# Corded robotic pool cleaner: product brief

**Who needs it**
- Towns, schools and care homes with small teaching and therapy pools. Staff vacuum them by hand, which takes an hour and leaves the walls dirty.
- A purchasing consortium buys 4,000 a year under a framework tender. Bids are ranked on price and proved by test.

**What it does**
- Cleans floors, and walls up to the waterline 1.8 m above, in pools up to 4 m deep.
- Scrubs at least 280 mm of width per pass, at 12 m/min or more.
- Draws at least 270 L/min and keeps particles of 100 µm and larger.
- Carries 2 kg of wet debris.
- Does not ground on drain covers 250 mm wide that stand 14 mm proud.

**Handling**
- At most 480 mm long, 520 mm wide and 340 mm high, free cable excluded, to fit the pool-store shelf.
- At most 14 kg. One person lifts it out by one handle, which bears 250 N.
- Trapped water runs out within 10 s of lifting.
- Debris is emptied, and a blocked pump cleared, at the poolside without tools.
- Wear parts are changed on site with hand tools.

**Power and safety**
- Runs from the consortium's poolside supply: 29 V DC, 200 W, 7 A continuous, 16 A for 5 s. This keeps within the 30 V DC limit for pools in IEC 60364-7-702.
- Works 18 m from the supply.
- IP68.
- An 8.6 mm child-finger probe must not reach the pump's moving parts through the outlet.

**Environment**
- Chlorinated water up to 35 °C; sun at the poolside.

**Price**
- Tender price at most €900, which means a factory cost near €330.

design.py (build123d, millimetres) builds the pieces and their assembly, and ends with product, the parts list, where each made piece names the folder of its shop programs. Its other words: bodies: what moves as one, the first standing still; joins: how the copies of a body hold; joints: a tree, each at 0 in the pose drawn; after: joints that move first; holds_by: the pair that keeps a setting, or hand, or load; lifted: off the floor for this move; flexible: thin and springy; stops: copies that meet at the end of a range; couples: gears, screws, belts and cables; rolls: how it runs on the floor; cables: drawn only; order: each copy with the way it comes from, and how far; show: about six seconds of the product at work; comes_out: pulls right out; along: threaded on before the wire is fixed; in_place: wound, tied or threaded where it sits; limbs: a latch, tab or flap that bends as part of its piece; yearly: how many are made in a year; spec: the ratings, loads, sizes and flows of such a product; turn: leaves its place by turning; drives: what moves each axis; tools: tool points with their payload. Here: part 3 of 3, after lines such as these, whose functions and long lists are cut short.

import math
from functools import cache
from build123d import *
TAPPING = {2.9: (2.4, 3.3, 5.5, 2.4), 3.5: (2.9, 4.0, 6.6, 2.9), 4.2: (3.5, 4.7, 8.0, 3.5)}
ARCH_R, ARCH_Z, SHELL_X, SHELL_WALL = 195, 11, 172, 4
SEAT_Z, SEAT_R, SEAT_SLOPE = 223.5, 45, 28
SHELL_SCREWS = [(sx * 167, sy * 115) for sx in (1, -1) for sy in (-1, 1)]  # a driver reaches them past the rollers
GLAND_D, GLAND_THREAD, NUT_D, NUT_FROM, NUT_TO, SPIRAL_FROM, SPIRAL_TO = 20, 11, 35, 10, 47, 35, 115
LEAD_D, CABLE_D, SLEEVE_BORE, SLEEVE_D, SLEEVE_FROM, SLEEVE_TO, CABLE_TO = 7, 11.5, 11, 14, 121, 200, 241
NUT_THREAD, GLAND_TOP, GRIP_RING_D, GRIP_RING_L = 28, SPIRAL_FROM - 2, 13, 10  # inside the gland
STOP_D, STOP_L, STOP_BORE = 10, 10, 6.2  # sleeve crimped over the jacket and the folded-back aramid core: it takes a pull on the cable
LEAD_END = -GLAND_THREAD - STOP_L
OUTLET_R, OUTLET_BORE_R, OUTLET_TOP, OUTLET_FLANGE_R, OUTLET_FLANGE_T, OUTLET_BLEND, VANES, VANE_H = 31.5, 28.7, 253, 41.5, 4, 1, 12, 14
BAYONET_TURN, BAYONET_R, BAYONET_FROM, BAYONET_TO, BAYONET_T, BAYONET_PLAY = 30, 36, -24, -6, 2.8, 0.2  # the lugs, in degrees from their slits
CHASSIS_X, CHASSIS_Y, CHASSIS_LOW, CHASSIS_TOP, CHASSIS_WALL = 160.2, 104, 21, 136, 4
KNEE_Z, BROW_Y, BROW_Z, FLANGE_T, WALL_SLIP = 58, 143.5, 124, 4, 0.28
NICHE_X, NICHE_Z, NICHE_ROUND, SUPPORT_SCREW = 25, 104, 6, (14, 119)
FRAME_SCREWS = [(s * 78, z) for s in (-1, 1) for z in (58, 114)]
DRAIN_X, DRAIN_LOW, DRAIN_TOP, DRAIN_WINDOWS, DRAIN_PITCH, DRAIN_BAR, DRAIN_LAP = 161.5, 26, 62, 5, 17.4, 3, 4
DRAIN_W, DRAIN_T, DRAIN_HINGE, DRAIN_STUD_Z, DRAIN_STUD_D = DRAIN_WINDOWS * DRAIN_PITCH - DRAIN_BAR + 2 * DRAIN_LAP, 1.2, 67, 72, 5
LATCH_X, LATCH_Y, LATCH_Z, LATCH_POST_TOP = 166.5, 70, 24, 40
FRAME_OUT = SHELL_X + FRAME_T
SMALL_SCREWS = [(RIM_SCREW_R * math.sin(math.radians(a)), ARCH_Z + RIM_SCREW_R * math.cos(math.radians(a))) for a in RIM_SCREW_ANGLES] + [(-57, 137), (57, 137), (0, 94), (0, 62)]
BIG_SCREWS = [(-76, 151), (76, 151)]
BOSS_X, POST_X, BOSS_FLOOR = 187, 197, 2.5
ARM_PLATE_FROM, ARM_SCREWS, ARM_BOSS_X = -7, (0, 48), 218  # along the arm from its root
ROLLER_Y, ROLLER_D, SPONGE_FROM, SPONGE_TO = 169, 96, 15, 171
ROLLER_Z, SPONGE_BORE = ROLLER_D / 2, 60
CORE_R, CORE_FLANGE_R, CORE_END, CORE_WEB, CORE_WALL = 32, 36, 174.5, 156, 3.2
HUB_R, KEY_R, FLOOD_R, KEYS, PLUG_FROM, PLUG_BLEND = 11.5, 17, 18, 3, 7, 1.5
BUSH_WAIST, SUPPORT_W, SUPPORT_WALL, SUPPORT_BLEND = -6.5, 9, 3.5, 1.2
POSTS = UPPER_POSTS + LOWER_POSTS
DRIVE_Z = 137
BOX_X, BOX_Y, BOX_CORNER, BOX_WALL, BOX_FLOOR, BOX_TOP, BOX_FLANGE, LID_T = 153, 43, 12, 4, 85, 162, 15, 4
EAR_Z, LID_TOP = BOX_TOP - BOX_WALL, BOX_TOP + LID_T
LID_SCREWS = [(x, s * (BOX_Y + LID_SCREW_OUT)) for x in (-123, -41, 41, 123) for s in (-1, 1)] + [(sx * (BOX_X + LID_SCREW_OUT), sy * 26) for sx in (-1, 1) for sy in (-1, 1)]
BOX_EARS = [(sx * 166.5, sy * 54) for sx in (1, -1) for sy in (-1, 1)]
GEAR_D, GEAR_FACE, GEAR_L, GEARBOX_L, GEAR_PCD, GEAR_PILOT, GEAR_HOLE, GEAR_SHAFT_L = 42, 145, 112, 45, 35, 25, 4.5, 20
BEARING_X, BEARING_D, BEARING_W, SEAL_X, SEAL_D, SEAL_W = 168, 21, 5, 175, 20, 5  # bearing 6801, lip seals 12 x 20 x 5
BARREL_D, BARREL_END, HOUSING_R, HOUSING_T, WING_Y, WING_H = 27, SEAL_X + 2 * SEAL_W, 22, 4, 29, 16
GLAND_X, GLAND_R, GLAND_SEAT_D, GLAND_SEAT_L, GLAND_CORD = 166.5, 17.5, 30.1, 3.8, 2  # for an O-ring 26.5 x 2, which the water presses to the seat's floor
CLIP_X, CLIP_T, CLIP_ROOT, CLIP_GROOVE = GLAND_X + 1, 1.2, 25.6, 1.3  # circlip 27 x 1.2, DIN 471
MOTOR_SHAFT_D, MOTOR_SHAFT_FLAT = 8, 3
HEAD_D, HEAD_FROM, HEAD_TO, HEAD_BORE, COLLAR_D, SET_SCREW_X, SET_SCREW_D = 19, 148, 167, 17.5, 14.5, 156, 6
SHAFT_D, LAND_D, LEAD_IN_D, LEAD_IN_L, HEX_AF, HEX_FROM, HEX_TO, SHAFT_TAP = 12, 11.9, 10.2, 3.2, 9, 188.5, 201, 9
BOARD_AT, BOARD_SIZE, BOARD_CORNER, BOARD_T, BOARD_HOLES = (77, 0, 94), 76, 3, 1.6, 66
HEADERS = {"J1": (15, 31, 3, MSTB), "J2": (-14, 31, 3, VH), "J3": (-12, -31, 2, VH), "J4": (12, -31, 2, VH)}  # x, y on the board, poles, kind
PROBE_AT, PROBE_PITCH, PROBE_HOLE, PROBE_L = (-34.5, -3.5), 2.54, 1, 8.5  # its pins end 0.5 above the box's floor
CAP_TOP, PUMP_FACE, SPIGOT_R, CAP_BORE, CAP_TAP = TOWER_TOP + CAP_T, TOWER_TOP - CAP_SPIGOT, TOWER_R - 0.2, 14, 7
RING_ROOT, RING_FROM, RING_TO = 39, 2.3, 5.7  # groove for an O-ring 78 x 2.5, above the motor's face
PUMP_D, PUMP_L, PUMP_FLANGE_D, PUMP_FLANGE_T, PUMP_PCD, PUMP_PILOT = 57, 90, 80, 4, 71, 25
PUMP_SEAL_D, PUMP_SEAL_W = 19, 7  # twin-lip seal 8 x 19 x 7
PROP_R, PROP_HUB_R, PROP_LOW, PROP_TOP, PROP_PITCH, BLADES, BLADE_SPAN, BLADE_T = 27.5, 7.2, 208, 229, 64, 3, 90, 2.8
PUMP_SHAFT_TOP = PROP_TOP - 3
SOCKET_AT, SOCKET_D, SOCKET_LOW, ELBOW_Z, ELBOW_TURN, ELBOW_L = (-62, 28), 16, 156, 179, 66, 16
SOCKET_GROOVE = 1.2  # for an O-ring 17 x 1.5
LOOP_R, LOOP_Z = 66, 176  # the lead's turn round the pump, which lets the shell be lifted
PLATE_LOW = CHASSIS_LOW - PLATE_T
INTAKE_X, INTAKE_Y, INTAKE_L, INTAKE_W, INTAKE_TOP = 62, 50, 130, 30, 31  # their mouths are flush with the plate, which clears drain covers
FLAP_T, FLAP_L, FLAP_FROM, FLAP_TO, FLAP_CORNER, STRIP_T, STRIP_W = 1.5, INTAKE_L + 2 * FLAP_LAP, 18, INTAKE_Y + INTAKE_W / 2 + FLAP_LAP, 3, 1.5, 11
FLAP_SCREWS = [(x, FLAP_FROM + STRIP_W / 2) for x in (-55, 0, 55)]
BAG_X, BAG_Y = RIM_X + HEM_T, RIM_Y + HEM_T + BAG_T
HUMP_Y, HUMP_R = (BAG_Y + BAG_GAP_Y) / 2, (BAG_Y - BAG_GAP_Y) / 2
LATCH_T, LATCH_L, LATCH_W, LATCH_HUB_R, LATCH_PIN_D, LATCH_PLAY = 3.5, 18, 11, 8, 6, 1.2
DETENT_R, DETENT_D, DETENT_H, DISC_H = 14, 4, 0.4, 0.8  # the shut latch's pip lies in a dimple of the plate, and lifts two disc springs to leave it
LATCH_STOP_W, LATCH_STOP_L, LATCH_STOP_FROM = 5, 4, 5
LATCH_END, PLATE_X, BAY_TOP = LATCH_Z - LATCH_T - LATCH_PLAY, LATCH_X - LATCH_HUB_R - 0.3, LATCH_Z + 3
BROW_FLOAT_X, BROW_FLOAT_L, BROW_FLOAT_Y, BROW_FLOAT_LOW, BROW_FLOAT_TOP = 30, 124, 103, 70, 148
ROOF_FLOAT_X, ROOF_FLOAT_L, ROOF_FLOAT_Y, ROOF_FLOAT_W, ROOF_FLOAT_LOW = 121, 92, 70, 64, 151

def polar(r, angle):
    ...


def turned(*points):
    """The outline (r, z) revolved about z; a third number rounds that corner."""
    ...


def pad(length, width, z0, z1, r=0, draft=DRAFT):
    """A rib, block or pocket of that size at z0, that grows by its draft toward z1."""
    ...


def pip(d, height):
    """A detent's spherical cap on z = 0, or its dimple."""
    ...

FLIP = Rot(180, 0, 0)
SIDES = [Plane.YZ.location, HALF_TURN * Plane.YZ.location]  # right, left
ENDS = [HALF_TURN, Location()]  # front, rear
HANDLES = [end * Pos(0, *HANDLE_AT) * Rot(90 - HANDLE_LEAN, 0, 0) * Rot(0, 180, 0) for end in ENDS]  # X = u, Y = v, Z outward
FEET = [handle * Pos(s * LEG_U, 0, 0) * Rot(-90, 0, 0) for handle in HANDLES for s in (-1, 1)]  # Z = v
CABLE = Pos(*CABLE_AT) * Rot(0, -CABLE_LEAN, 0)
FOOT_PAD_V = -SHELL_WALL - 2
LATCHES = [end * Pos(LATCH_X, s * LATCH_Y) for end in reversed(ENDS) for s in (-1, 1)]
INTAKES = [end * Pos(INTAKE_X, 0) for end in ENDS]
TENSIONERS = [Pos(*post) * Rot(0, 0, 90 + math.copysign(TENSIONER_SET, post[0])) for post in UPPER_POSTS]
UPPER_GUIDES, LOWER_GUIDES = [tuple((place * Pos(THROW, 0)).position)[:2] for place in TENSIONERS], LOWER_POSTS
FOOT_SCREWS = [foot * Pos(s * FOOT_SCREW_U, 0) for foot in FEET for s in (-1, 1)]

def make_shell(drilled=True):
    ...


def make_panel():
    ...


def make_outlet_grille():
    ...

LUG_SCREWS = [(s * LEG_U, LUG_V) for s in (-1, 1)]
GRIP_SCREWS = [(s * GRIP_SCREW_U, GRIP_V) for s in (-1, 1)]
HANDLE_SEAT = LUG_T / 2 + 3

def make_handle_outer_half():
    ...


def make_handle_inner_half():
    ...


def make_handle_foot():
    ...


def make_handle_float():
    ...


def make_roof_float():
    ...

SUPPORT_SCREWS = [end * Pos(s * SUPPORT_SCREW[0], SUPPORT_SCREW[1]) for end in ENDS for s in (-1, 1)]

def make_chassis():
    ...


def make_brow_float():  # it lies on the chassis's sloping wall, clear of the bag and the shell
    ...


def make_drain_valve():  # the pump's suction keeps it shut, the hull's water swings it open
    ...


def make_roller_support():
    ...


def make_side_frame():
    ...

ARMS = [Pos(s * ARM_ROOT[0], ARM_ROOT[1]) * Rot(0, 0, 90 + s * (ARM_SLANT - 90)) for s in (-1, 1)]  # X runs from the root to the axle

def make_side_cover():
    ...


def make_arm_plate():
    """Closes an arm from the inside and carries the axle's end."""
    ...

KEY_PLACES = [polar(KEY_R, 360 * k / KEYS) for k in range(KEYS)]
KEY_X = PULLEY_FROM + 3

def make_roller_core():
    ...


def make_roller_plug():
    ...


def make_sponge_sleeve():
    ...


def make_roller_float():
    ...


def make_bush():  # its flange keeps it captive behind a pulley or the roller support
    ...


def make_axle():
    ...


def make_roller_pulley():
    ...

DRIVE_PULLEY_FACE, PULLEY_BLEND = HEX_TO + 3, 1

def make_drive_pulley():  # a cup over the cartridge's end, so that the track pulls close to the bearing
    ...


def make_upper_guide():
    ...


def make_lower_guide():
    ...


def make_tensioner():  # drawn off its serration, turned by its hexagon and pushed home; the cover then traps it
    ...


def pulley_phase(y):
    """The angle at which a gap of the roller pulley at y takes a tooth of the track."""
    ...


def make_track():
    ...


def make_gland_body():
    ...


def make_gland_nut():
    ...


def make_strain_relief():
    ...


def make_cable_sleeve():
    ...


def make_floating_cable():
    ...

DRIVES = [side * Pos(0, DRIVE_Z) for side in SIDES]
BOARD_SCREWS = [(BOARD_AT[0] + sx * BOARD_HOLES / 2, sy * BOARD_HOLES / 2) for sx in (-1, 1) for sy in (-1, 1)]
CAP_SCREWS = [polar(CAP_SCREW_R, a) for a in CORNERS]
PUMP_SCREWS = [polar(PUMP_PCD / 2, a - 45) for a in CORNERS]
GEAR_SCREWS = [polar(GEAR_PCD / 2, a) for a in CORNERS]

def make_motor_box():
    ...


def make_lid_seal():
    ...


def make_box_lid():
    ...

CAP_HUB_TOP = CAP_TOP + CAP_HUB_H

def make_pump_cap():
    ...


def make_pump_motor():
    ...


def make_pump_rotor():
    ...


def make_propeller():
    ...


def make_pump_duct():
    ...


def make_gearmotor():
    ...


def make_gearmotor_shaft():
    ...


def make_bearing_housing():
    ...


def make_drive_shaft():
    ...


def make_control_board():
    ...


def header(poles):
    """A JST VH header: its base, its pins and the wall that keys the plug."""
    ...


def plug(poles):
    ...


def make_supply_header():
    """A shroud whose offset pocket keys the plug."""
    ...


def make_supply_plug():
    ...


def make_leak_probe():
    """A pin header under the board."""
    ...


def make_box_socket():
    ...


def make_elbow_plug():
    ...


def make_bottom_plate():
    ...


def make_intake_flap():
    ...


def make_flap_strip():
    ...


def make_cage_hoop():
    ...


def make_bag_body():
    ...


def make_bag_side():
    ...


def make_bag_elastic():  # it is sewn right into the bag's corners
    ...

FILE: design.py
def make_latch():
    low = LATCH_Z - LATCH_T
    with BuildPart() as latch:
        with BuildSketch(Plane.XY.offset(low)):
            Circle(LATCH_HUB_R)
            SlotCenterPoint(((LATCH_W / 2 - LATCH_L) / 2, 0), (0, 0), LATCH_W)
            with Locations((-LATCH_STOP_W / 2, -LATCH_STOP_W / 2)):  # the quarter in which the chassis's stop runs
                Rectangle(LATCH_L, LATCH_L, align=(Align.MIN, Align.MIN), mode=Mode.SUBTRACT)
            Circle(LATCH_STOP_FROM - 0.25)
            Circle(LATCH_PIN_D / 2 + 0.15, mode=Mode.SUBTRACT)
        extrude(amount=LATCH_T)
        with Locations((5 - LATCH_L, 0)):  # thumb rib
            add(pad(9, 2.4, low - 4, low, 1, 2))
        with Locations((-DETENT_R, 0, LATCH_Z)):
            add(pip(DETENT_D, DETENT_H))
    return latch.part


# ---------------------------------------------------------------- standard parts
def ring(bore, outside, width):
    return turned((bore / 2, 0), (outside / 2, 0), (outside / 2, width), (bore / 2, width))


def pan_screw(d, length, head, height, point):
    with BuildPart() as screw:
        add(turned((0, -length), (point[0] / 2, -length), (d / 2, point[1] - length), (d / 2, 0), (head / 2, 0), (head / 2, 0.55 * height), (0.34 * head, height), (0, height)))
        with BuildSketch(Plane.XY.offset(height)):
            Rectangle(0.5 * head, 0.13 * head)
            Rectangle(0.13 * head, 0.5 * head)
        extrude(amount=-0.6 * height, mode=Mode.SUBTRACT)
    return screw.part


@cache
def tapping(d, length):
    return pan_screw(d, length, *TAPPING[d][2:], (0.2 * d, 0.8 * d))


@cache
def iso7045(d, length):
    return pan_screw(d, length, *{3: (5.6, 2.4), 5: (9.5, 3.7)}[d], (0.77 * d, 0.12 * d))


def socket_screw(d, length, head, height, key):
    """ISO 4762 or ISO 7380; without a head, an ISO 4026 set screw."""
    with BuildPart() as screw:
        add(turned((0, -length), (0.39 * d, -length), (d / 2, 0.12 * d - length), (d / 2, 0), (0, 0)))
        if height:
            add(turned((0, 0), (head / 2, 0), (head / 2, height - 0.4), (head / 2 - 0.4, height), (0, height)))
        with BuildSketch(Plane.XY.offset(height)):
            RegularPolygon(key / 2, 6, major_radius=False)
        extrude(amount=-2, mode=Mode.SUBTRACT)
    return screw.part

def button_screw(length):
    """ISO 7380, M4."""
    with BuildPart() as screw:
        add(turned((0, -length), (1.55, -length), (2, 0.5 - length), (2, 0), (3.8, 0), (3.8, 0.35), (3.3, 1), (1.6, 2.2), (0, 2.2)))
        with BuildSketch(Plane.XY.offset(2.2)):
            RegularPolygon(1.25, 6, major_radius=False)
        extrude(amount=-1.4, mode=Mode.SUBTRACT)
    return screw.part


def thumb_screw(length):
    """DIN 653, M4, its knurl drawn plain."""
    return turned((0, -length), (1.55, -length), (2, 0.5 - length), (2, 0), (7.5, 0), (8, 0.5), (8, 3), (7.5, 3.5), (0, 3.5))


def circlip():
    """DIN 471, as it sits in its groove."""
    with BuildPart() as clip:
        with BuildSketch():
            with Locations((0, -0.8)):
                Circle(CLIP_ROOT / 2 + 2.3)
            with Locations((-3, CLIP_ROOT / 2 + 1.8), (3, CLIP_ROOT / 2 + 1.8)):
                Circle(2.3)
                Circle(1, mode=Mode.SUBTRACT)
            Circle(CLIP_ROOT / 2, mode=Mode.SUBTRACT)
            Rectangle(1.6, CLIP_ROOT, align=(Align.CENTER, Align.MIN), mode=Mode.SUBTRACT)
        extrude(amount=CLIP_T)
    return clip.part


def lock_nut(d, flats, height):
    with BuildPart() as nut:
        with BuildSketch():
            RegularPolygon(flats / 2, 6, major_radius=False)
            Circle(d / 2, mode=Mode.SUBTRACT)
        extrude(amount=height)
    return nut.part


def disc_spring(bore, outside, thickness, height):
    """At its free height, the small end down."""
    return turned((bore / 2, 0), (outside / 2, height - thickness), (outside / 2, height), (bore / 2, thickness))


def lip_seal(bore, outside, width):
    """A sprung lip seal, its lip drawn a little into the shaft."""
    r, o = bore / 2, outside / 2
    return turned((r + 0.4, 0), (o, 0), (o, width), (o - 1.4, width), (o - 1.4, 1.6), (r + 2, 1.6), (r + 2, width - 0.6), (r + 0.8, width - 0.6), (r - 0.15, width - 1.6), (r + 0.4, width - 2.8))


def o_ring(bore, cord):
    with BuildPart() as seal:
        Torus((bore + cord) / 2, cord / 2)
    return seal.part


# ---------------------------------------------------------------- assembly
ROLLERS = [side * Pos(y, ROLLER_Z) * Rot(0, 0, pulley_phase(y)) for side in SIDES for y in (-ROLLER_Y, ROLLER_Y)]  # right front, right rear, left rear, left front
HEADER_PLACES = {name: Pos(*BOARD_AT) * Pos(x, y, BOARD_T) * Rot(0, 0, 0 if y > 0 else 180) for name, (x, y, *_) in HEADERS.items()}
MOTOR_HEADERS = [HEADER_PLACES[name] for name in ("J3", "J4")]
ELBOW = Pos(*SOCKET_AT) * Rot(0, 0, ELBOW_TURN)


def on_sides(places, x):
    return [side * Pos(*place, x) for side in SIDES for place in places]


def upright(places, z):
    return [Pos(*place, z) for place in places]


if __name__ == "__main__":
    panel, outer_half, inner_half, foot = make_panel(), make_handle_outer_half(), make_handle_inner_half(), make_handle_foot()
    handle_float, roof_float, brow_float, roller_float = make_handle_float(), make_roof_float(), make_brow_float(), make_roller_float()
    support, valve, frame, cover, arm_plate = make_roller_support(), make_drain_valve(), make_side_frame(), make_side_cover(), make_arm_plate()
    axle, core, roller_plug, sleeve, roller_pulley, bush = make_axle(), make_roller_core(), make_roller_plug(), make_sponge_sleeve(), make_roller_pulley(), make_bush()
    track, drive_pulley, upper_guide, lower_guide, tensioner = make_track(), make_drive_pulley(), make_upper_guide(), make_lower_guide(), make_tensioner()
    gearmotor, gearmotor_shaft, housing, drive_shaft = make_gearmotor(), make_gearmotor_shaft(), make_bearing_housing(), make_drive_shaft()
    flap, strip, hoop, bag_side, latch = make_intake_flap(), make_flap_strip(), make_cage_hoop(), make_bag_side(), make_latch()
    outer_ring, inner_ring, drive_seal = ring(14.96, BEARING_D, BEARING_W), ring(SHAFT_D, 14.9, BEARING_W), lip_seal(SHAFT_D, SEAL_D, SEAL_W)
    set_screw, pump_screw, gearmotor_screw = socket_screw(SET_SCREW_D, 6, 0, 0, 3), socket_screw(4, 10, 7, 4, 3), button_screw(10)
    housing_seal, housing_washer, clip = o_ring(BARREL_D - 0.5, GLAND_CORD), ring(BARREL_D + 0.2, 2 * GLAND_R - 1, CLIP_X - GLAND_X), circlip()
    latch_spring, washer, motor_header, motor_plug = disc_spring(6.2, 12.5, 0.35, DISC_H), ring(3.2, 15, 0.8), header(2), plug(2)
    assembly = Compound(children=[
        Location() * make_chassis(),  # Chassis-1
        *[place * support for place in SIDES],  # Roller support
        *[place * Pos(0, 0, NICHE_Z - SUPPORT_WALL) * FLIP * tapping(4.2, 16) for place in SUPPORT_SCREWS],  # Support screw
        *[place * valve for place in on_sides([(0, 0)], DRAIN_X)],  # Drain valve
        *[end * Pos(s * (BROW_FLOAT_X + BROW_FLOAT_L / 2), 0) * brow_float for end in ENDS for s in (-1, 1)],  # Brow float
        Location() * make_shell(),  # Shell-1
        *[end * Pos(s * ROOF_FLOAT_X, 0) * roof_float for end in ENDS for s in (-1, 1)],  # Roof float
        *[place * FLIP * tapping(3.5, 16) for place in upright(SHELL_SCREWS, CHASSIS_TOP - FLANGE_T)],  # Shell screw
        *[place * panel for place in ENDS],  # Panel
        Location() * make_outlet_grille(),  # Outlet grille-1
        *[place * outer_half for place in HANDLES],  # Handle outer half
        *[place * Rot(0, 180, 0) * inner_half for place in HANDLES],  # Handle inner half
        *[place * foot for place in FEET],  # Handle foot
        *[place * handle_float for place in HANDLES],  # Handle float
        *[place * Pos(u, v, HANDLE_SEAT) * tapping(3.5, 16) for place in HANDLES for u, v in LUG_SCREWS + GRIP_SCREWS],  # Handle screw
        *[place * Pos(0, 0, FOOT_PAD_V) * FLIP * tapping(4.2, 22) for place in FOOT_SCREWS],  # Foot screw
        CABLE * make_gland_body(),  # Gland body-1
        CABLE * Pos(0, 0, GLAND_TOP - GRIP_RING_L) * ring(LEAD_D - 0.8, GRIP_RING_D + 0.2, GRIP_RING_L),  # Gland insert-1
        CABLE * make_gland_nut(),  # Gland nut-1
        CABLE * make_strain_relief(),  # Strain relief-1
        CABLE * Pos(0, 0, -SHELL_WALL - 6) * lock_nut(GLAND_D, 26, 6),  # Gland lock nut-1
        CABLE * make_floating_cable(),  # Floating cable-1
        CABLE * make_cable_sleeve(),  # Cable sleeve-1
        CABLE * Pos(0, 0, LEAD_END) * ring(STOP_BORE, STOP_D, STOP_L),  # Cable stop-1
        *[place * frame for place in SIDES],  # Side frame
        *[place * tapping(3.5, 13) for place in on_sides(FRAME_SCREWS, FRAME_OUT)],  # Frame screw
        *[place * cover for place in SIDES],  # Side cover
        *[place * tapping(2.9, 13) for place in on_sides(SMALL_SCREWS, BOSS_X + BOSS_FLOOR)],  # Cover screw
        *[place * tapping(4.2, 13) for place in on_sides(BIG_SCREWS, BOSS_X + BOSS_FLOOR)],  # Large cover screw
        *[place * tapping(4.2, 13) for place in on_sides(POSTS, POST_X + BOSS_FLOOR)],  # Post screw
        *[side * arm * arm_plate for side in SIDES for arm in ARMS],  # Arm plate
        *[side * arm * Pos(s, 0, ARM_BOSS_X + BOSS_FLOOR) * tapping(2.9, 13) for side in SIDES for arm in ARMS for s in ARM_SCREWS],  # Arm screw
        *[SIDES[0] * Pos(y, ROLLER_Z) * axle for y in (-ROLLER_Y, ROLLER_Y)],  # Axle
        *[place * Pos(0, 0, ARM_BOSS_X + BOSS_FLOOR) * iso7045(3, 12) for place in ROLLERS],  # Axle screw
        *[place * core for place in ROLLERS],  # Roller core
        *[place * roller_float for place in ROLLERS],  # Roller float
        *[place * roller_plug for place in ROLLERS],  # Roller plug
        *[place * sleeve for place in ROLLERS],  # Sponge sleeve
        *[place * roller_pulley for place in ROLLERS],  # Roller pulley
        *[place * Pos(x, y, KEY_X + BOSS_FLOOR) * tapping(2.9, 13) for place in ROLLERS for x, y in KEY_PLACES],  # Pulley screw
        *[place * Pos(0, 0, CORE_END) * bush for place in ROLLERS],  # Bush
        *[place * Pos(0, 0, PLUG_FROM) * FLIP * bush for place in ROLLERS],  # Bush
        *[place * track for place in SIDES],  # Track
        *[place * upper_guide for place in on_sides(UPPER_GUIDES, 0)],  # Upper guide
        *[side * place * tensioner for side in SIDES for place in TENSIONERS],  # Tensioner
        *[place * lower_guide for place in on_sides(LOWER_GUIDES, 0)],  # Lower guide
        *[place * drive_pulley for place in DRIVES],  # Drive pulley
        *[place * Pos(0, 0, DRIVE_PULLEY_FACE) * iso7045(5, 10) for place in DRIVES],  # Drive pulley screw
        Location() * make_motor_box(),  # Motor box-1
        *[place * tapping(3.5, 16) for place in upright(BOX_EARS, BOX_TOP)],  # Box screw
        *[place * Pos(0, 0, BEARING_X) * outer_ring for place in DRIVES],  # Bearing outer ring
        *[place * Pos(0, 0, BEARING_X) * inner_ring for place in DRIVES],  # Bearing inner ring
        *[place * Pos(0, 0, SEAL_X + k * SEAL_W) * drive_seal for k in (0, 1) for place in DRIVES],  # Drive seal
        *[place * drive_shaft for place in DRIVES],  # Drive shaft
        *[place * Pos(0, MOTOR_SHAFT_FLAT + 6, SET_SCREW_X) * Rot(-90, 0, 0) * set_screw for place in DRIVES],  # Set screw
        *[place * gearmotor for place in DRIVES],  # Gearmotor
        *[place * gearmotor_shaft for place in DRIVES],  # Gearmotor shaft
        *[place * housing for place in DRIVES],  # Bearing housing
        *[place * Pos(0, 0, GLAND_X - GLAND_SEAT_L + GLAND_CORD / 2 + 0.2) * housing_seal for place in DRIVES],  # Housing seal
        *[place * Pos(0, 0, GLAND_X) * housing_washer for place in DRIVES],  # Housing washer
        *[place * Pos(0, 0, CLIP_X) * clip for place in DRIVES],  # Circlip
        *[place * Pos(x, y, GEAR_FACE + HOUSING_T) * gearmotor_screw for place in DRIVES for x, y in GEAR_SCREWS],  # Gearmotor screw
        Pos(*BOARD_AT) * make_control_board(),  # Control board-1
        *[place * tapping(2.9, 9.5) for place in upright(BOARD_SCREWS, BOARD_AT[2] + BOARD_T)],  # Board screw
        Pos(*BOARD_AT) * Pos(*PROBE_AT) * make_leak_probe(),  # Leak probe-1
        HEADER_PLACES["J1"] * make_supply_header(),  # Supply header-1
        HEADER_PLACES["J1"] * make_supply_plug(),  # Supply plug-1
        HEADER_PLACES["J2"] * header(3),  # Pump header-1
        HEADER_PLACES["J2"] * plug(3),  # Pump plug-1
        *[place * motor_header for place in MOTOR_HEADERS],  # Motor header
        *[place * motor_plug for place in MOTOR_HEADERS],  # Motor plug
        Location() * make_lid_seal(),  # Lid seal-1
        Location() * make_box_lid(),  # Box lid-1
        *[place * tapping(3.5, 16) for place in upright(LID_SCREWS, LID_TOP)],  # Lid screw
        Pos(*SOCKET_AT) * make_box_socket(),  # Box socket-1
        Pos(*SOCKET_AT, LID_TOP + SOCKET_GROOVE / 2) * o_ring(17, 1.5),  # Socket seal-1
        Pos(*SOCKET_AT, BOX_TOP - 4) * lock_nut(SOCKET_D, 19, 4),  # Socket nut-1
        ELBOW * make_elbow_plug(),  # Elbow plug-1
        Location() * make_pump_cap(),  # Pump cap-1
        Pos(0, 0, PUMP_FACE + (RING_FROM + RING_TO) / 2) * o_ring(2 * RING_ROOT, 2.5),  # Cap seal-1
        Pos(0, 0, CAP_HUB_TOP - PUMP_SEAL_W) * lip_seal(MOTOR_SHAFT_D, PUMP_SEAL_D, PUMP_SEAL_W),  # Pump seal-1
        Location() * make_pump_motor(),  # Pump motor-1
        Location() * make_pump_rotor(),  # Pump rotor-1
        *[place * FLIP * pump_screw for place in upright(PUMP_SCREWS, PUMP_FACE - PUMP_FLANGE_T)],  # Pump screw
        Location() * make_propeller(),  # Propeller-1
        Pos(0, 0, PROP_TOP) * thumb_screw(10),  # Propeller screw-1
        Location() * make_pump_duct(),  # Pump duct-1
        *[place * tapping(4.2, 22) for place in upright(CAP_SCREWS, CAP_TOP + BOSS_FLOOR)],  # Cap screw
        Location() * make_bottom_plate(),  # Bottom plate-1
        *[place * flap for place in INTAKES],  # Intake flap
        *[place * strip for place in INTAKES],  # Flap strip
        *[place * Pos(x, y, INTAKE_TOP + FLAP_T + STRIP_T) * tapping(2.9, 9.5) for place in INTAKES for x, y in FLAP_SCREWS],  # Flap screw
        *[Pos(0, s * HUMP_Y) * hoop for s in (-1, 1)],  # Cage hoop
        Location() * make_bag_body(),  # Bag body-1
        *[place * Pos(0, 0, BAG_X) * bag_side for place in SIDES],  # Bag side
        Location() * make_bag_elastic(),  # Bag elastic-1
        *[place * latch for place in LATCHES],  # Latch
        *[place * Pos(0, 0, LATCH_END + LATCH_PLAY / 2) * turn * latch_spring for turn in (Location(), FLIP) for place in LATCHES],  # Disc spring
        *[place * Pos(0, 0, LATCH_END - 0.8) * washer for place in LATCHES],  # Latch washer
        *[place * Pos(0, 0, LATCH_END - 0.8) * FLIP * tapping(2.9, 13) for place in LATCHES],  # Latch screw
    ])


# ---------------------------------------------------------------- product
def copies(name, last, first=1):
    return [f"{name}-{k}" for k in range(first, last + 1)]


def made(name, material, finish, **flags):
    return {name: {"folder": name.lower().replace(" ", "_"), "material": material, "finish": finish, **flags}}


def stainless(name, standard):
    return {name: {"bought": standard, "material": "stainless steel 316", "finish": "stainless steel"}}


def thread(d, pitch, start, end, male=False):
    return {"male": male, "d": d, "pitch": pitch, "from": list(start), "to": list(end)}


def way(place, direction=(0, 0, 1)):
    return [round(v, 4) for v in (place * Pos(*direction)).position - place.position]


def put(names, source, travel):
    return {"put": [names] if isinstance(names, str) else names, "from": list(source), "travel": travel}


def back(direction):
    return [-v for v in direction]


BLUE, BLACK, MATT, GREY, ORANGE, WHITE = "#3aa5e6 paint", "#0e0e10 plastic", "#333335 plastic", "#68686a plastic", "#e08e12 plastic", "#e8e8e2 plastic"
STEEL, ACETAL, NYLON, FILLED = "stainless steel 316", "acetal (POM)", "PA6-GF30", "PBT-GF30"
GLAND = "cable gland M20 x 1.5, IP68, with fluted nut and spiral strain relief"
GEARMOTOR = "geared DC motor 42 x 112 mm, brushed 24 V 25 W, 64:1, 47 rpm, 3 N m"
PUMP_MOTOR = "flanged brushless DC motor 57 mm with built-in driver and speed input, 24 to 30 V 100 W, 2800 rpm, on two ball bearings"
LOCKED = " with locking patch"
UP, DOWN, OUT = (0, 0, 1), (0, 0, -1), [(1, 0, 0), (-1, 0, 0)]
SIDE_NAMES, ROLLER_NAMES = ("right", "left"), ("right front roller", "right rear roller", "left rear roller", "left front roller")
GUIDE_BODIES = [(f"{kind} guide {k + 1}", f"{kind.title()} guide-{k + 1}", k // 2, place) for kind, places in (("upper", UPPER_GUIDES), ("lower", LOWER_GUIDES)) for k, place in enumerate(on_sides(places, 186))]


def roller_steps(k):
    n, out = k + 1, OUT[k // 2]
    return {"group": f"roller {n}", "steps": [
        {"put": [f"Roller core-{n}"]}, put(f"Bush-{n}", out, 20), put(f"Sponge sleeve-{n}", back(out), 165), put(f"Roller float-{n}", back(out), 150), put(f"Roller plug-{n}", back(out), 20), put(f"Bush-{n + 4}", back(out), 20),
        put(f"Roller pulley-{n}", out, 15), put(copies("Pulley screw", 3 * n, 3 * n - 2), out, 40)]}


def handle_steps(k):
    n, out = k + 1, way(HANDLES[k])
    return {"group": f"handle {n}", "steps": [
        {"put": [f"Handle inner half-{n}"]}, put(copies("Handle foot", 2 * n, 2 * n - 1), out, 60), put(f"Handle float-{n}", out, 60),
        put(f"Handle outer half-{n}", out, 40), put(copies("Handle screw", 4 * n, 4 * n - 3), out, 45)]}


def drive_steps(k):
    """The bearing is pressed to its shoulder, and its inner ring is backed through the empty seal seat while the shaft is pressed in; the seals come after, over the lead-in."""
    n, out = k + 1, OUT[k]
    return [{"group": f"cartridge {n}", "steps": [
        {"put": [f"Bearing housing-{n}"]}, put([f"Bearing outer ring-{n}", f"Bearing inner ring-{n}"], back(out), 35), put(f"Drive shaft-{n}", back(out), 60), put(f"Drive seal-{n}", out, 30), put(f"Drive seal-{n + 2}", out, 25),
        put([f"Gearmotor-{n}", f"Gearmotor shaft-{n}"], back(out), 25), put(copies("Gearmotor screw", 4 * n, 4 * n - 3), out, 65), put(f"Set screw-{n}", UP, 25)]},
        {"put": [f"@cartridge {n}"], "path": [[-50 * out[0], 0, 0], [0, 0, 60]]}, put(f"Housing seal-{n}", out, 40), put(f"Housing washer-{n}", out, 40), put(f"Circlip-{n}", out, 40)]


def frame_steps(k):
    n, out = k + 1, OUT[k]
    return [put(f"Side frame-{n}", out, 50), put(copies("Frame screw", 4 * n, 4 * n - 3), out, 45)]


def track_steps(k):
    n, out = k + 1, OUT[k]
    return [put(f"@roller {2 * n - 1}", out, 220), put(f"@roller {2 * n}", out, 220), put(copies("Lower guide", 2 * n, 2 * n - 1), out, 40), put(f"Drive pulley-{n}", out, 40), put(f"Drive pulley screw-{n}", out, 25),
            {"put": [f"Track-{n}"], "in_place": "wound"},  # an endless loop, slipped slack over the pulleys' flanges; the tensioners then draw it taut
            put(copies("Upper guide", 2 * n, 2 * n - 1), out, 40), put(copies("Tensioner", 2 * n, 2 * n - 1), out, 40),
            {"group": f"cover {n}", "steps": [{"put": [f"Side cover-{n}"]}, put(copies("Arm plate", 2 * n, 2 * n - 1), back(out), 35), put(copies("Arm screw", 4 * n, 4 * n - 3), out, 30)]}, put(f"@cover {n}", out, 40),
            put(copies("Cover screw", 9 * n, 9 * n - 8) + copies("Large cover screw", 2 * n, 2 * n - 1) + copies("Post screw", 4 * n, 4 * n - 3) + copies("Axle screw", 2 * n, 2 * n - 1), out, 60)]


def wire(d, colour, *points):
    return {"d": d, "finish": f"{colour} plastic", "through": [["frame", [round(v, 2) for v in at], list(heading)] for at, heading in points]}


def pole(name, k):
    """Where the wire enters the plug's k-th pole, counted toward +x."""
    x, y, poles, (pitch, _, height) = HEADERS[name]
    return (BOARD_AT[0] + x + (k - (poles - 1) / 2) * pitch, y, BOARD_AT[2] + BOARD_T + height)


def over(name, k, z, run):
    """A wire that comes along +x at height z, and its way down into a pole."""
    x, y, top = pole(name, k)
    return [((x - run, y, z), (1, 0, 0)), ((x, y, max(z - run, top + 1)), DOWN), ((x, y, top), DOWN)]


product = {
    "name": "Robotic pool cleaner",
    "yearly": 4000,
    "pieces": {
        **made("Chassis", "PVC", BLUE), **made("Shell", "PVC", BLUE),
        **made("Panel", "ASA", BLACK), **made("Outlet grille", "ASA", BLACK),
        **made("Handle outer half", "PVC", BLUE), **made("Handle inner half", "PVC", BLUE), **made("Handle foot", "PVC", BLUE),
        **made("Handle float", "foam", WHITE), **made("Roof float", "foam", WHITE), **made("Brow float", "foam", WHITE), **made("Roller float", "foam", WHITE),
        **made("Side frame", "ASA", BLACK), **made("Side cover", FILLED, MATT), **made("Arm plate", FILLED, BLACK), **made("Roller support", FILLED, MATT),
        **made("Axle", STEEL, "stainless steel"), **made("Roller core", "PVC", MATT), **made("Roller plug", "PVC", MATT), **made("Sponge sleeve", "foam", GREY),  # open-cell PVA sponge
        **made("Roller pulley", ACETAL, ORANGE), **made("Drive pulley", ACETAL, ORANGE), **made("Bush", ACETAL, WHITE),
        **made("Upper guide", ACETAL, MATT), **made("Lower guide", ACETAL, MATT), **made("Tensioner", "PVC", MATT),
        **made("Motor box", FILLED, MATT), **made("Box lid", FILLED, MATT), **made("Bearing housing", FILLED, MATT), **made("Drive shaft", STEEL, "stainless steel"),
        **made("Pump cap", "aluminium 6061-T6", "aluminium"), **made("Propeller", NYLON, BLACK), **made("Pump duct", "ABS", BLACK), **made("Control board", "FR4", "green plastic"),
        **made("Bottom plate", "PVC", MATT), **made("Intake flap", "rubber EPDM", "black rubber"), **made("Flap strip", STEEL, "stainless steel"), **made("Cage hoop", STEEL, "stainless steel", flexible=True),
        **made("Bag body", "fabric", WHITE), **made("Bag side", "fabric", WHITE), **made("Latch", ACETAL, ORANGE), **made("Drain valve", "rubber EPDM", "black rubber"),  # the bag is 70 micron polyester
        **made("Cable sleeve", "TPU", "#222224 plastic"),
        "Track": {"bought": "double-sided timing belt DS8M-1000, 125 teeth, slit to 18 mm, polyurethane with aramid cords", "material": "TPU", "finish": "#8e8e90 plastic", "grams": 105},
        "Gearmotor": {"bought": GEARMOTOR, "finish": "zinc steel", "grams": 685, "threads": [thread(4, 0.7, (x, y, GEAR_FACE), (x, y, GEAR_FACE - 8)) for x, y in GEAR_SCREWS]},
        "Gearmotor shaft": {"bought": GEARMOTOR, "finish": "steel", "grams": 13},
        "Pump motor": {"bought": PUMP_MOTOR, "material": "aluminium 6061-T6", "finish": "aluminium", "grams": 1000},
        "Pump rotor": {"bought": PUMP_MOTOR, "material": STEEL, "finish": "stainless steel", "grams": 50, "threads": [thread(4, 0.7, (0, 0, PUMP_SHAFT_TOP), (0, 0, PUMP_SHAFT_TOP - 10))]},
        "Bearing outer ring": {"bought": "BEARING 6801"}, "Bearing inner ring": {"bought": "BEARING 6801"},
        "Drive seal": {"bought": "shaft seal 12 x 20 x 5, stainless spring", "material": "rubber NBR", "finish": "black rubber", "grams": 2},
        "Pump seal": {"bought": "twin-lip pressure shaft seal 8 x 19 x 7, 1 bar, stainless spring", "material": "rubber NBR", "finish": "black rubber", "grams": 3},
        "Lid seal": {"bought": "O-ring 245 x 3", "material": "rubber NBR", "finish": "black rubber", "grams": 7},
        "Cap seal": {"bought": "ORING 78x2.5", "material": "rubber NBR"},
        "Housing seal": {"bought": "ORING 26.5x2", "material": "rubber NBR"},
        "Circlip": {"bought": "circlip 27 x 1.2, DIN 471", "material": "stainless spring steel 301", "finish": "stainless steel", "flexible": True},
        "Socket seal": {"bought": "ORING 17x1.5", "material": "rubber NBR"},
        "Gland body": {"bought": GLAND, "material": "PA6", "finish": BLACK, "grams": 25, "threads": [thread(GLAND_D, 1.5, (0, 0, 0), (0, 0, -GLAND_THREAD), True), thread(NUT_THREAD, 1.5, (0, 0, NUT_FROM), (0, 0, GLAND_TOP), True)]},
        "Gland insert": {"bought": GLAND, "material": "rubber NBR", "finish": "black rubber", "grams": 1},
        "Gland nut": {"bought": GLAND, "material": "PA6", "finish": "#222224 plastic", "grams": 18, "threads": [thread(NUT_THREAD, 1.5, (0, 0, NUT_FROM), (0, 0, SPIRAL_FROM))]},
        "Strain relief": {"bought": GLAND, "material": "PA6", "finish": "#222224 plastic", "grams": 6},
        "Gland lock nut": {"bought": "nylon lock nut M20 x 1.5", "material": "PA6", "finish": BLACK, "grams": 3, "threads": [thread(GLAND_D, 1.5, (0, 0, 0), (0, 0, 6))]},
        "Floating cable": {"bought": "floating cable 2 x 2.5 + 0.5 mm2 with an aramid strain core and its 7 mm tail, the first 260 mm of 23 m", "material": "TPU", "finish": "#222224 plastic", "grams": 25},
        "Cable stop": {"bought": "crimp sleeve 7 x 10 x 10", "material": STEEL, "finish": "stainless steel", "grams": 3},
        "Box socket": {"bought": "keyed panel socket M16, 3 poles, 16 A, IP68", "material": "PA6", "finish": BLACK, "grams": 10, "threads": [thread(SOCKET_D, 1.5, (0, 0, LID_TOP), (0, 0, SOCKET_LOW), True)]},
        "Socket nut": {"bought": "nylon lock nut M16 x 1.5", "material": "PA6", "finish": BLACK, "grams": 2, "threads": [thread(SOCKET_D, 1.5, (0, 0, 0), (0, 0, 4))]},
        "Elbow plug": {"bought": "keyed elbow plug, 3 poles, 16 A, IP68, wired after the cable is threaded", "material": "TPU", "finish": BLACK, "grams": 12},
        "Supply header": {"bought": "Phoenix MSTBVA 2,5 HC/3-G-5,08 header, 16 A", "finish": "green plastic", "grams": 2}, "Supply plug": {"bought": "Phoenix MSTB 2,5 HC/3-ST-5,08 plug, 16 A", "finish": "green plastic", "grams": 5},
        "Pump header": {"bought": "JST B3P-VH header, 10 A", "finish": WHITE, "grams": 1}, "Pump plug": {"bought": "JST VHR-3N plug, 10 A", "finish": WHITE, "grams": 1},
        "Leak probe": {"bought": "pin header 1 x 2, 2.54 mm, gold-plated", "finish": BLACK, "grams": 0.2},
        "Motor header": {"bought": "JST B2P-VH header, 10 A", "finish": WHITE, "grams": 1}, "Motor plug": {"bought": "JST VHR-2N plug, 10 A", "finish": WHITE, "grams": 1},
        "Bag elastic": {"bought": "elastic band 10 x 2.5", "material": "rubber EPDM", "finish": WHITE, "grams": 28},
        **stainless("Support screw", "TAPPING 4.2x16"), **stainless("Shell screw", "TAPPING 3.5x16"), **stainless("Handle screw", "TAPPING 3.5x16"), **stainless("Foot screw", "TAPPING 4.2x22"),
        **stainless("Frame screw", "TAPPING 3.5x13"), **stainless("Cover screw", "TAPPING 2.9x13"), **stainless("Large cover screw", "TAPPING 4.2x13"), **stainless("Post screw", "TAPPING 4.2x13"),
        **stainless("Arm screw", "TAPPING 2.9x13"), **stainless("Axle screw", "ISO7045 M3x12" + LOCKED), **stainless("Pulley screw", "TAPPING 2.9x13"), **stainless("Drive pulley screw", "ISO7045 M5x10" + LOCKED),
        **stainless("Box screw", "TAPPING 3.5x16"), **stainless("Set screw", "ISO4026 M6x6" + LOCKED), **stainless("Gearmotor screw", "ISO7380 M4x10" + LOCKED),
        **stainless("Board screw", "TAPPING 2.9x9.5"), **stainless("Lid screw", "TAPPING 3.5x16"), **stainless("Pump screw", "ISO4762 M4x10" + LOCKED),         "Propeller screw": {"bought": "knurled thumb screw M4 x 10, DIN 653", "material": STEEL, "finish": "stainless steel", "threads": [thread(4, 0.7, (0, 0, 0), (0, 0, -10), True)]},  # the water's drag turns it tighter
        **stainless("Cap screw", "TAPPING 4.2x22"), **stainless("Flap screw", "TAPPING 2.9x9.5"), **stainless("Latch screw", "TAPPING 2.9x13"),
        **stainless("Latch washer", "fender washer 3.2 x 15 x 0.8"), **stainless("Housing washer", "shim washer 27 x 34 x 1"),
        "Disc spring": {"bought": "disc spring 12.5 x 6.2 x 0.35, DIN 2093, free height 0.8, 120 N at 0.55", "material": "stainless spring steel 301", "finish": "stainless steel", "flexible": True},
    },
    "bodies": {
        "frame": ["Chassis-1"],
        **{f"{side} drive": [f"{name}-{k + 1}" for name in ("Drive shaft", "Gearmotor shaft", "Set screw", "Bearing inner ring", "Drive pulley", "Drive pulley screw")] for k, side in enumerate(SIDE_NAMES)},
        **{body: [*[f"{name}-{k + 1}" for name in ("Roller core", "Roller float", "Roller plug", "Sponge sleeve", "Roller pulley", "Bush")], f"Bush-{k + 5}", *copies("Pulley screw", 3 * k + 3, 3 * k + 1)] for k, body in enumerate(ROLLER_NAMES)},
        **{body: [copy] for body, copy, _, _ in GUIDE_BODIES},
        "pump": ["Pump rotor-1", "Propeller-1", "Propeller screw-1"],
        "basket": ["Bottom plate-1", *copies("Intake flap", 2), *copies("Flap strip", 2), *copies("Flap screw", 6), *copies("Cage hoop", 2), "Bag body-1", *copies("Bag side", 2), "Bag elastic-1"],
        **{f"latch {n}": [f"Latch-{n}"] for n in range(1, 5)},
    },
    "joins": [
        *[[panel, "Shell-1", "glue"] for panel in copies("Panel", 2)], ["Outlet grille-1", "Shell-1", "snap"], *[[valve, "Chassis-1", "snap"] for valve in copies("Drain valve", 2)],
        ["Gland insert-1", "Gland body-1", "press"], ["Floating cable-1", "Gland insert-1", "press"], ["Cable sleeve-1", "Floating cable-1", "press"], ["Cable stop-1", "Floating cable-1", "crimp"],
        *[join for n in range(1, 5) for join in ([f"Roof float-{n}", "Shell-1", "glue"], [f"Brow float-{n}", "Chassis-1", "glue"], [f"Roller float-{n}", f"Roller core-{n}", "press"])],
        *[join for n in range(1, 5) for join in ([f"Roller plug-{n}", f"Roller core-{n}", "glue"], [f"Sponge sleeve-{n}", f"Roller core-{n}", "press"], [f"Bush-{n}", f"Roller core-{n}", "press"], [f"Bush-{n + 4}", f"Roller plug-{n}", "press"])],
        *[join for n in (1, 2) for join in ([f"Bearing outer ring-{n}", f"Bearing housing-{n}", "press"], [f"Bearing inner ring-{n}", f"Drive shaft-{n}", "press"],
                                             [f"Cage hoop-{n}", "Bottom plate-1", "clamp"], [f"Bag side-{n}", "Bag body-1", "sew"], [f"Bag side-{n}", "Bag elastic-1", "sew"])],
        *[[f"Drive seal-{n + k}", f"Bearing housing-{n}", "press"] for n in (1, 2) for k in (0, 2)], ["Pump seal-1", "Pump cap-1", "press"],
        ["Bag body-1", "Bag elastic-1", "sew"], ["Bag elastic-1", "Bottom plate-1", "press"],
        ["Elbow plug-1", "Box socket-1", "press"],
        ["Supply header-1", "Control board-1", "solder"], ["Supply plug-1", "Supply header-1", "press"], ["Leak probe-1", "Control board-1", "solder"],
        ["Pump header-1", "Control board-1", "solder"], ["Pump plug-1", "Pump header-1", "press"],
        *[join for n in (1, 2) for join in ([f"Motor header-{n}", "Control board-1", "solder"], [f"Motor plug-{n}", f"Motor header-{n}", "press"])],
    ],

    "joints": [
        *[{"name": f"{side} drive", "type": "hinge", "on": "frame", "moves": f"{side} drive", "at": [out[0] * BEARING_X, 0, DRIVE_Z], "axis": [1, 0, 0]} for side, out in zip(SIDE_NAMES, OUT)],
        *[{"name": body, "type": "hinge", "on": "frame", "moves": body, "at": list((place * Pos(0, 0, 93)).position), "axis": [1, 0, 0]} for body, place in zip(ROLLER_NAMES, ROLLERS)],
        *[{"name": body, "type": "hinge", "on": "frame", "moves": body, "at": list(place.position), "axis": [1, 0, 0]} for body, _, _, place in GUIDE_BODIES],
        {"name": "pump", "type": "hinge", "on": "frame", "moves": "pump", "at": [0, 0, PUMP_FACE], "axis": [0, 0, 1]},
        *[{"name": f"latch {k + 1}", "type": "turn-slide", "on": "frame", "moves": f"latch {k + 1}", "at": list((place * Pos(0, 0, LATCH_Z)).position), "axis": [0, 0, -1],
           "range": {"slide": [0, DETENT_H], "turn": [-90, 0]}, "after": {f"latch {k + 1}.slide": DETENT_H}, "holds_by": [f"Disc spring-{k + 1}", f"Latch-{k + 1}"]} for k, place in enumerate(LATCHES)],
        {"name": "basket", "type": "slide", "on": "frame", "moves": "basket", "at": [0, 0, CHASSIS_LOW], "axis": [0, 0, -1], "range": [0, 130], "comes_out": True, "lifted": True,
         "after": {f"latch {n}.turn": -90 for n in range(1, 5)}, "holds_by": ["Latch-1", "Bottom plate-1"]},
    ],
    "stops": [{"joint": f"latch {n}.turn", "at": at, "between": [f"Latch-{n}", "Chassis-1"]} for n in range(1, 5) for at in (0, -90)],
    "couples": [
        *[{"follows": body, "drive": f"{SIDE_NAMES[k // 2]} drive", "between": [f"Roller pulley-{k + 1}", f"Drive pulley-{k // 2 + 1}"], "belt": f"Track-{k // 2 + 1}"} for k, body in enumerate(ROLLER_NAMES)],
        *[{"follows": body, "drive": f"{SIDE_NAMES[k]} drive", "between": [copy, f"Drive pulley-{k + 1}"], "belt": f"Track-{k + 1}", "crossed": body.startswith("upper")} for body, copy, k, _ in GUIDE_BODIES],
    ],
    "limbs": [*[{"name": f"{end} flap", "of": f"Intake flap-{k + 1}", "box": [[-FLAP_L, FLAP_FROM + STRIP_W + 3, INTAKE_TOP - 1], [FLAP_L, FLAP_TO + 1, INTAKE_TOP + FLAP_T + 1]],
               "at": list((INTAKES[k] * Pos(0, FLAP_FROM + STRIP_W + 3, INTAKE_TOP + FLAP_T)).position), "axis": way(INTAKES[k], (1, 0, 0)), "range": [0, 55]} for k, end in enumerate(("front", "rear"))],
              *[{"name": f"{side} drain", "of": f"Drain valve-{k + 1}", "box": [[-DRAIN_W, CHASSIS_LOW, -1], [DRAIN_W, DRAIN_HINGE - 1, DRAIN_T + 1]],
                 "at": list((SIDES[k] * Pos(0, DRAIN_HINGE - 1, DRAIN_X + DRAIN_T)).position), "axis": way(SIDES[k], (-1, 0, 0)), "range": [0, 12]} for k, side in enumerate(SIDE_NAMES)]],
    "rolls": {"along": [0, -1, 0], "wheels": [[body, f"Sponge sleeve-{k + 1}"] for k, body in enumerate(ROLLER_NAMES)], "driven_by": ROLLER_NAMES[0]},  # all four rollers drive
    # 47 rpm on 96 mm rollers gives 14 m/min; a 64 mm pitch at 2800 rpm sweeps 397 L/min, or 305 with 23% of slip
    "drives": [*[{"joint": f"{side} drive", "by": [f"Gearmotor-{k + 1}", f"Gearmotor shaft-{k + 1}"], "rated": 3, "peak": 6, "speed": 282} for k, side in enumerate(SIDE_NAMES)],
               {"joint": "pump", "by": ["Pump motor-1", "Pump rotor-1"], "rated": 0.34, "peak": 0.55, "speed": 16800}],
    "tools": [{"on": "Bottom plate-1", "at": [0, 0, INTAKE_TOP], "payload_kg": 2}],
    # Rails: 29 V from the poolside supply, 7 A for good and 16 A for 5 s, after which it latches off. The floating cable (23 m of 2.5 mm2, 0.35 ohm), elbow plug, socket and J1
    # bear 16 A. The motors take 6.9 A rated and about 12 A with all three at their peak, which leaves 24.8 V on the board. 3.3 V 20 mA from U1.
    # Pump motor, 4.7 A and 7.6 A at the peak: steady 29 V through the 8 A fuse F1, shunt R1 (read by the amplifier U6) and J2, whose third pole sets its own driver's speed and stops it.
    # Right and left gearmotor, 1.1 A and 2.3 A at the peak: the 5 A fuse F2, H-bridges U3 and U4 with shunts R2 and R3, J3 and J4; U2 pulses these two to 24 V.
    # A short behind either fuse draws twice its rating or more. U2 reads the shunts, the accelerometer U5, the leak probe J5 and the command core.
    # The stop is the poolside supply's switch, which cuts the 29 V rail; U2 also stops the pump when its current shows air or a jam, and all motors at a leak.
    "cables": [
        wire(LEAD_D, "black", ((CABLE * Pos(0, 0, LEAD_END)).position, back(way(CABLE))), ((-87, -6.5, LOOP_Z - 4), (0.87, -0.5, 0)),
             *[((*polar(LOOP_R, a), LOOP_Z), (*[round(v, 3) for v in polar(1, a + 90)], 0)) for a in (240, 270, 315, 0, 45, 90)], ((ELBOW * Pos(ELBOW_L, 0, ELBOW_Z)).position, back(way(ELBOW, (1, 0, 0))))),
        # the supply's and the pump's wires hang in a loop each beside the left gearmotor, so that they are plugged in before the lid comes down
        *[wire(d, colour, ((SOCKET_AT[0] + 4 * (k - 1), SOCKET_AT[1], SOCKET_LOW), DOWN), ((-77, 29, 145 - 4 * k), (-1, 0, 0)), ((-98, 32, 145 - 4 * k), (-1, 0, 0)), ((-120 + 4 * k, 35, 123), DOWN),
               ((-98, 38, 101 + 4 * k), (1, 0, 0)), ((-25, 38, 101 + 4 * k), (1, 0, 0)), ((35, 38, 134 + 4 * k), (1, 0, 0)), ((55, 38, 134 + 4 * k), (1, 0, 0)), *over("J1", k, 134 + 4 * k, 12 + 4.5 * k))
          for k, (d, colour) in enumerate(((3, "red"), (3, "black"), (1.6, "yellow")))],
        *[wire(d, colour, ((*polar(PUMP_D / 2, 125), 142 - 4 * k), (*[round(v, 3) for v in polar(1, 125)], 0)), ((-26, 28, 142 - 4 * k), (-1, 0, 0)), ((-38, 28, 142 - 4 * k), (-1, 0, 0)), ((-55 + 4 * k, 29.5, 125), DOWN),
               ((-38, 31, 108 + 4 * k), (1, 0, 0)), ((0, 32, 108 + 4 * k), (1, 0, 0)), *over("J2", k, 122 + 4 * k, 8 + 4 * k)) for k, (d, colour) in enumerate(((1.6, "blue"), (2.4, "black"), (2.4, "red")))],
        *[wire(1.8, colour, ((GEAR_FACE - GEAR_L + 5, *[a + b for a, b in zip((0, DRIVE_Z), polar(GEAR_D / 2, 205 - 11 * k))]), (0, -1, 0)), *over("J3", k, 128 + 4 * k, 9 + 4 * k)) for k, colour in enumerate(("red", "black"))],
        *[wire(1.8, colour, ((GEAR_L - GEAR_FACE - 5, *[a + b for a, b in zip((0, DRIVE_Z), polar(GEAR_D / 2, 177 - 11 * k))]), (0, -1, 0)), ((-24, -36, 138 + 4 * k), (1, 0, 0)), ((15, -36, 138 + 4 * k), (1, 0, 0)),
               *over("J4", k, 138 + 4 * k, 14 + 4 * k)) for k, colour in enumerate(("red", "black"))],
    ],
    "order": [
        {"group": "board", "steps": [{"put": ["Control board-1"]}, put(["Supply header-1", "Pump header-1", *copies("Motor header", 2)], UP, 15), put("Leak probe-1", DOWN, 10)]},
        {"group": "pump", "steps": [{"put": ["Pump cap-1"]}, put("Pump seal-1", UP, 12), {"put": ["Cap seal-1"], "in_place": "wound"},  # the O-ring is stretched over the spigot
                                    put(["Pump motor-1", "Pump rotor-1"], DOWN, 55), put(copies("Pump screw", 4), DOWN, 100), put("Propeller-1", UP, 25), put("Propeller screw-1", UP, 15)]},
        {"group": "lid", "steps": [{"put": ["Box lid-1"]}, put("Socket seal-1", UP, 10), put("Box socket-1", UP, 30), put("Socket nut-1", DOWN, 15), put("@pump", UP, 110), put("Pump duct-1", UP, 45), put(copies("Cap screw", 4), UP, 65)]},
        {"group": "motor unit", "steps": [
            {"put": ["Motor box-1"]}, put("@board", UP, 80), put(copies("Board screw", 4), UP, 85), *drive_steps(0), *drive_steps(1), put(["Supply plug-1", "Pump plug-1", *copies("Motor plug", 2)], UP, 75),
            put("Lid seal-1", UP, 10), put("@lid", UP, 90), put(copies("Lid screw", 12), UP, 75)]},
        handle_steps(0), handle_steps(1), {"group": "cable", "steps": [{"put": ["Floating cable-1"]}, put("Cable sleeve-1", back(way(CABLE)), 225)]},
        {"group": "top", "steps": [
            {"put": ["Shell-1"]}, put(copies("Panel", 2), UP, 65),
            put(["Gland body-1", "Gland insert-1", "Gland nut-1", "Strain relief-1"], way(CABLE), 50), put("Gland lock nut-1", back(way(CABLE)), 90), put("@cable", way(CABLE), 140), put("Cable stop-1", back(way(CABLE)), 90),
            *[step for k in (0, 1) for step in (put(f"@handle {k + 1}", way(FEET[2 * k]), 60), put(copies("Foot screw", 4 * k + 4, 4 * k + 1), back(way(FEET[2 * k])), 70))], put(copies("Roof float", 4), DOWN, 80)]},
        {"group": "bag", "steps": [{"put": ["Bag body-1"]}, put("Bag elastic-1", DOWN, 20), *[put(f"Bag side-{n}", out, 10) for n, out in enumerate(OUT, 1)]]},
        {"group": "basket", "steps": [{"put": ["Bottom plate-1"]}, put(copies("Intake flap", 2), UP, 15), put(copies("Flap strip", 2), UP, 15), put(copies("Flap screw", 6), UP, 20), put(copies("Cage hoop", 2), UP, 25), put("@bag", UP, 125)]},
        *[roller_steps(k) for k in range(4)],
        {"put": ["Chassis-1"]}, put(copies("Roller support", 2), DOWN, 100), put(copies("Support screw", 4), DOWN, 110), *[put(f"Drain valve-{n}", out, 25) for n, out in enumerate(OUT, 1)],
        put(copies("Brow float", 4), UP, 80), put("@motor unit", UP, 90), put(copies("Box screw", 4), UP, 30), put("Elbow plug-1", UP, 30), put("@top", UP, 110), put(copies("Shell screw", 4), DOWN, 140),
        {**put("Outlet grille-1", UP, 25), "turn": {"at": [0, 0, SEAT_Z], "axis": list(UP), "angle": -BAYONET_TURN}},
        *frame_steps(0), *frame_steps(1), put(copies("Axle", 2), OUT[0], 440), *track_steps(0), *track_steps(1),
        put("@basket", DOWN, 150), put(copies("Latch", 4), DOWN, 20), put(copies("Disc spring", 4), DOWN, 15), put(copies("Disc spring", 8, 5), DOWN, 15), put(copies("Latch washer", 4), DOWN, 15), put(copies("Latch screw", 4), DOWN, 30),
    ],
    "show": [
        {"move": {"pump": 720, "front flap": 45, "rear flap": 45}, "seconds": 1},
        {"move": {"left drive": 540, "right drive": 540, "pump": 3240}, "seconds": 2.2, "steady": True},
        {"move": {"left drive": 0, "right drive": 0, "pump": 5760}, "seconds": 2.2, "steady": True},
        {"move": {"front flap": 0, "rear flap": 0}, "seconds": 0.5},
    ],
    "spec": {"grams": 12500, "volts": 29, "watts": 200, "ip": 68,
             "flows": [{"of": "water", "bar": 0.05, "in": [INTAKE_X, INTAKE_Y, PLATE_LOW + 3], "out": [16, 4, OUTLET_TOP - 3], "open": {"rear flap": 55}}],
             "loads": [{"on": "Handle outer half-1", "newtons": 250, "way": [0, 0, 1]}]},
}
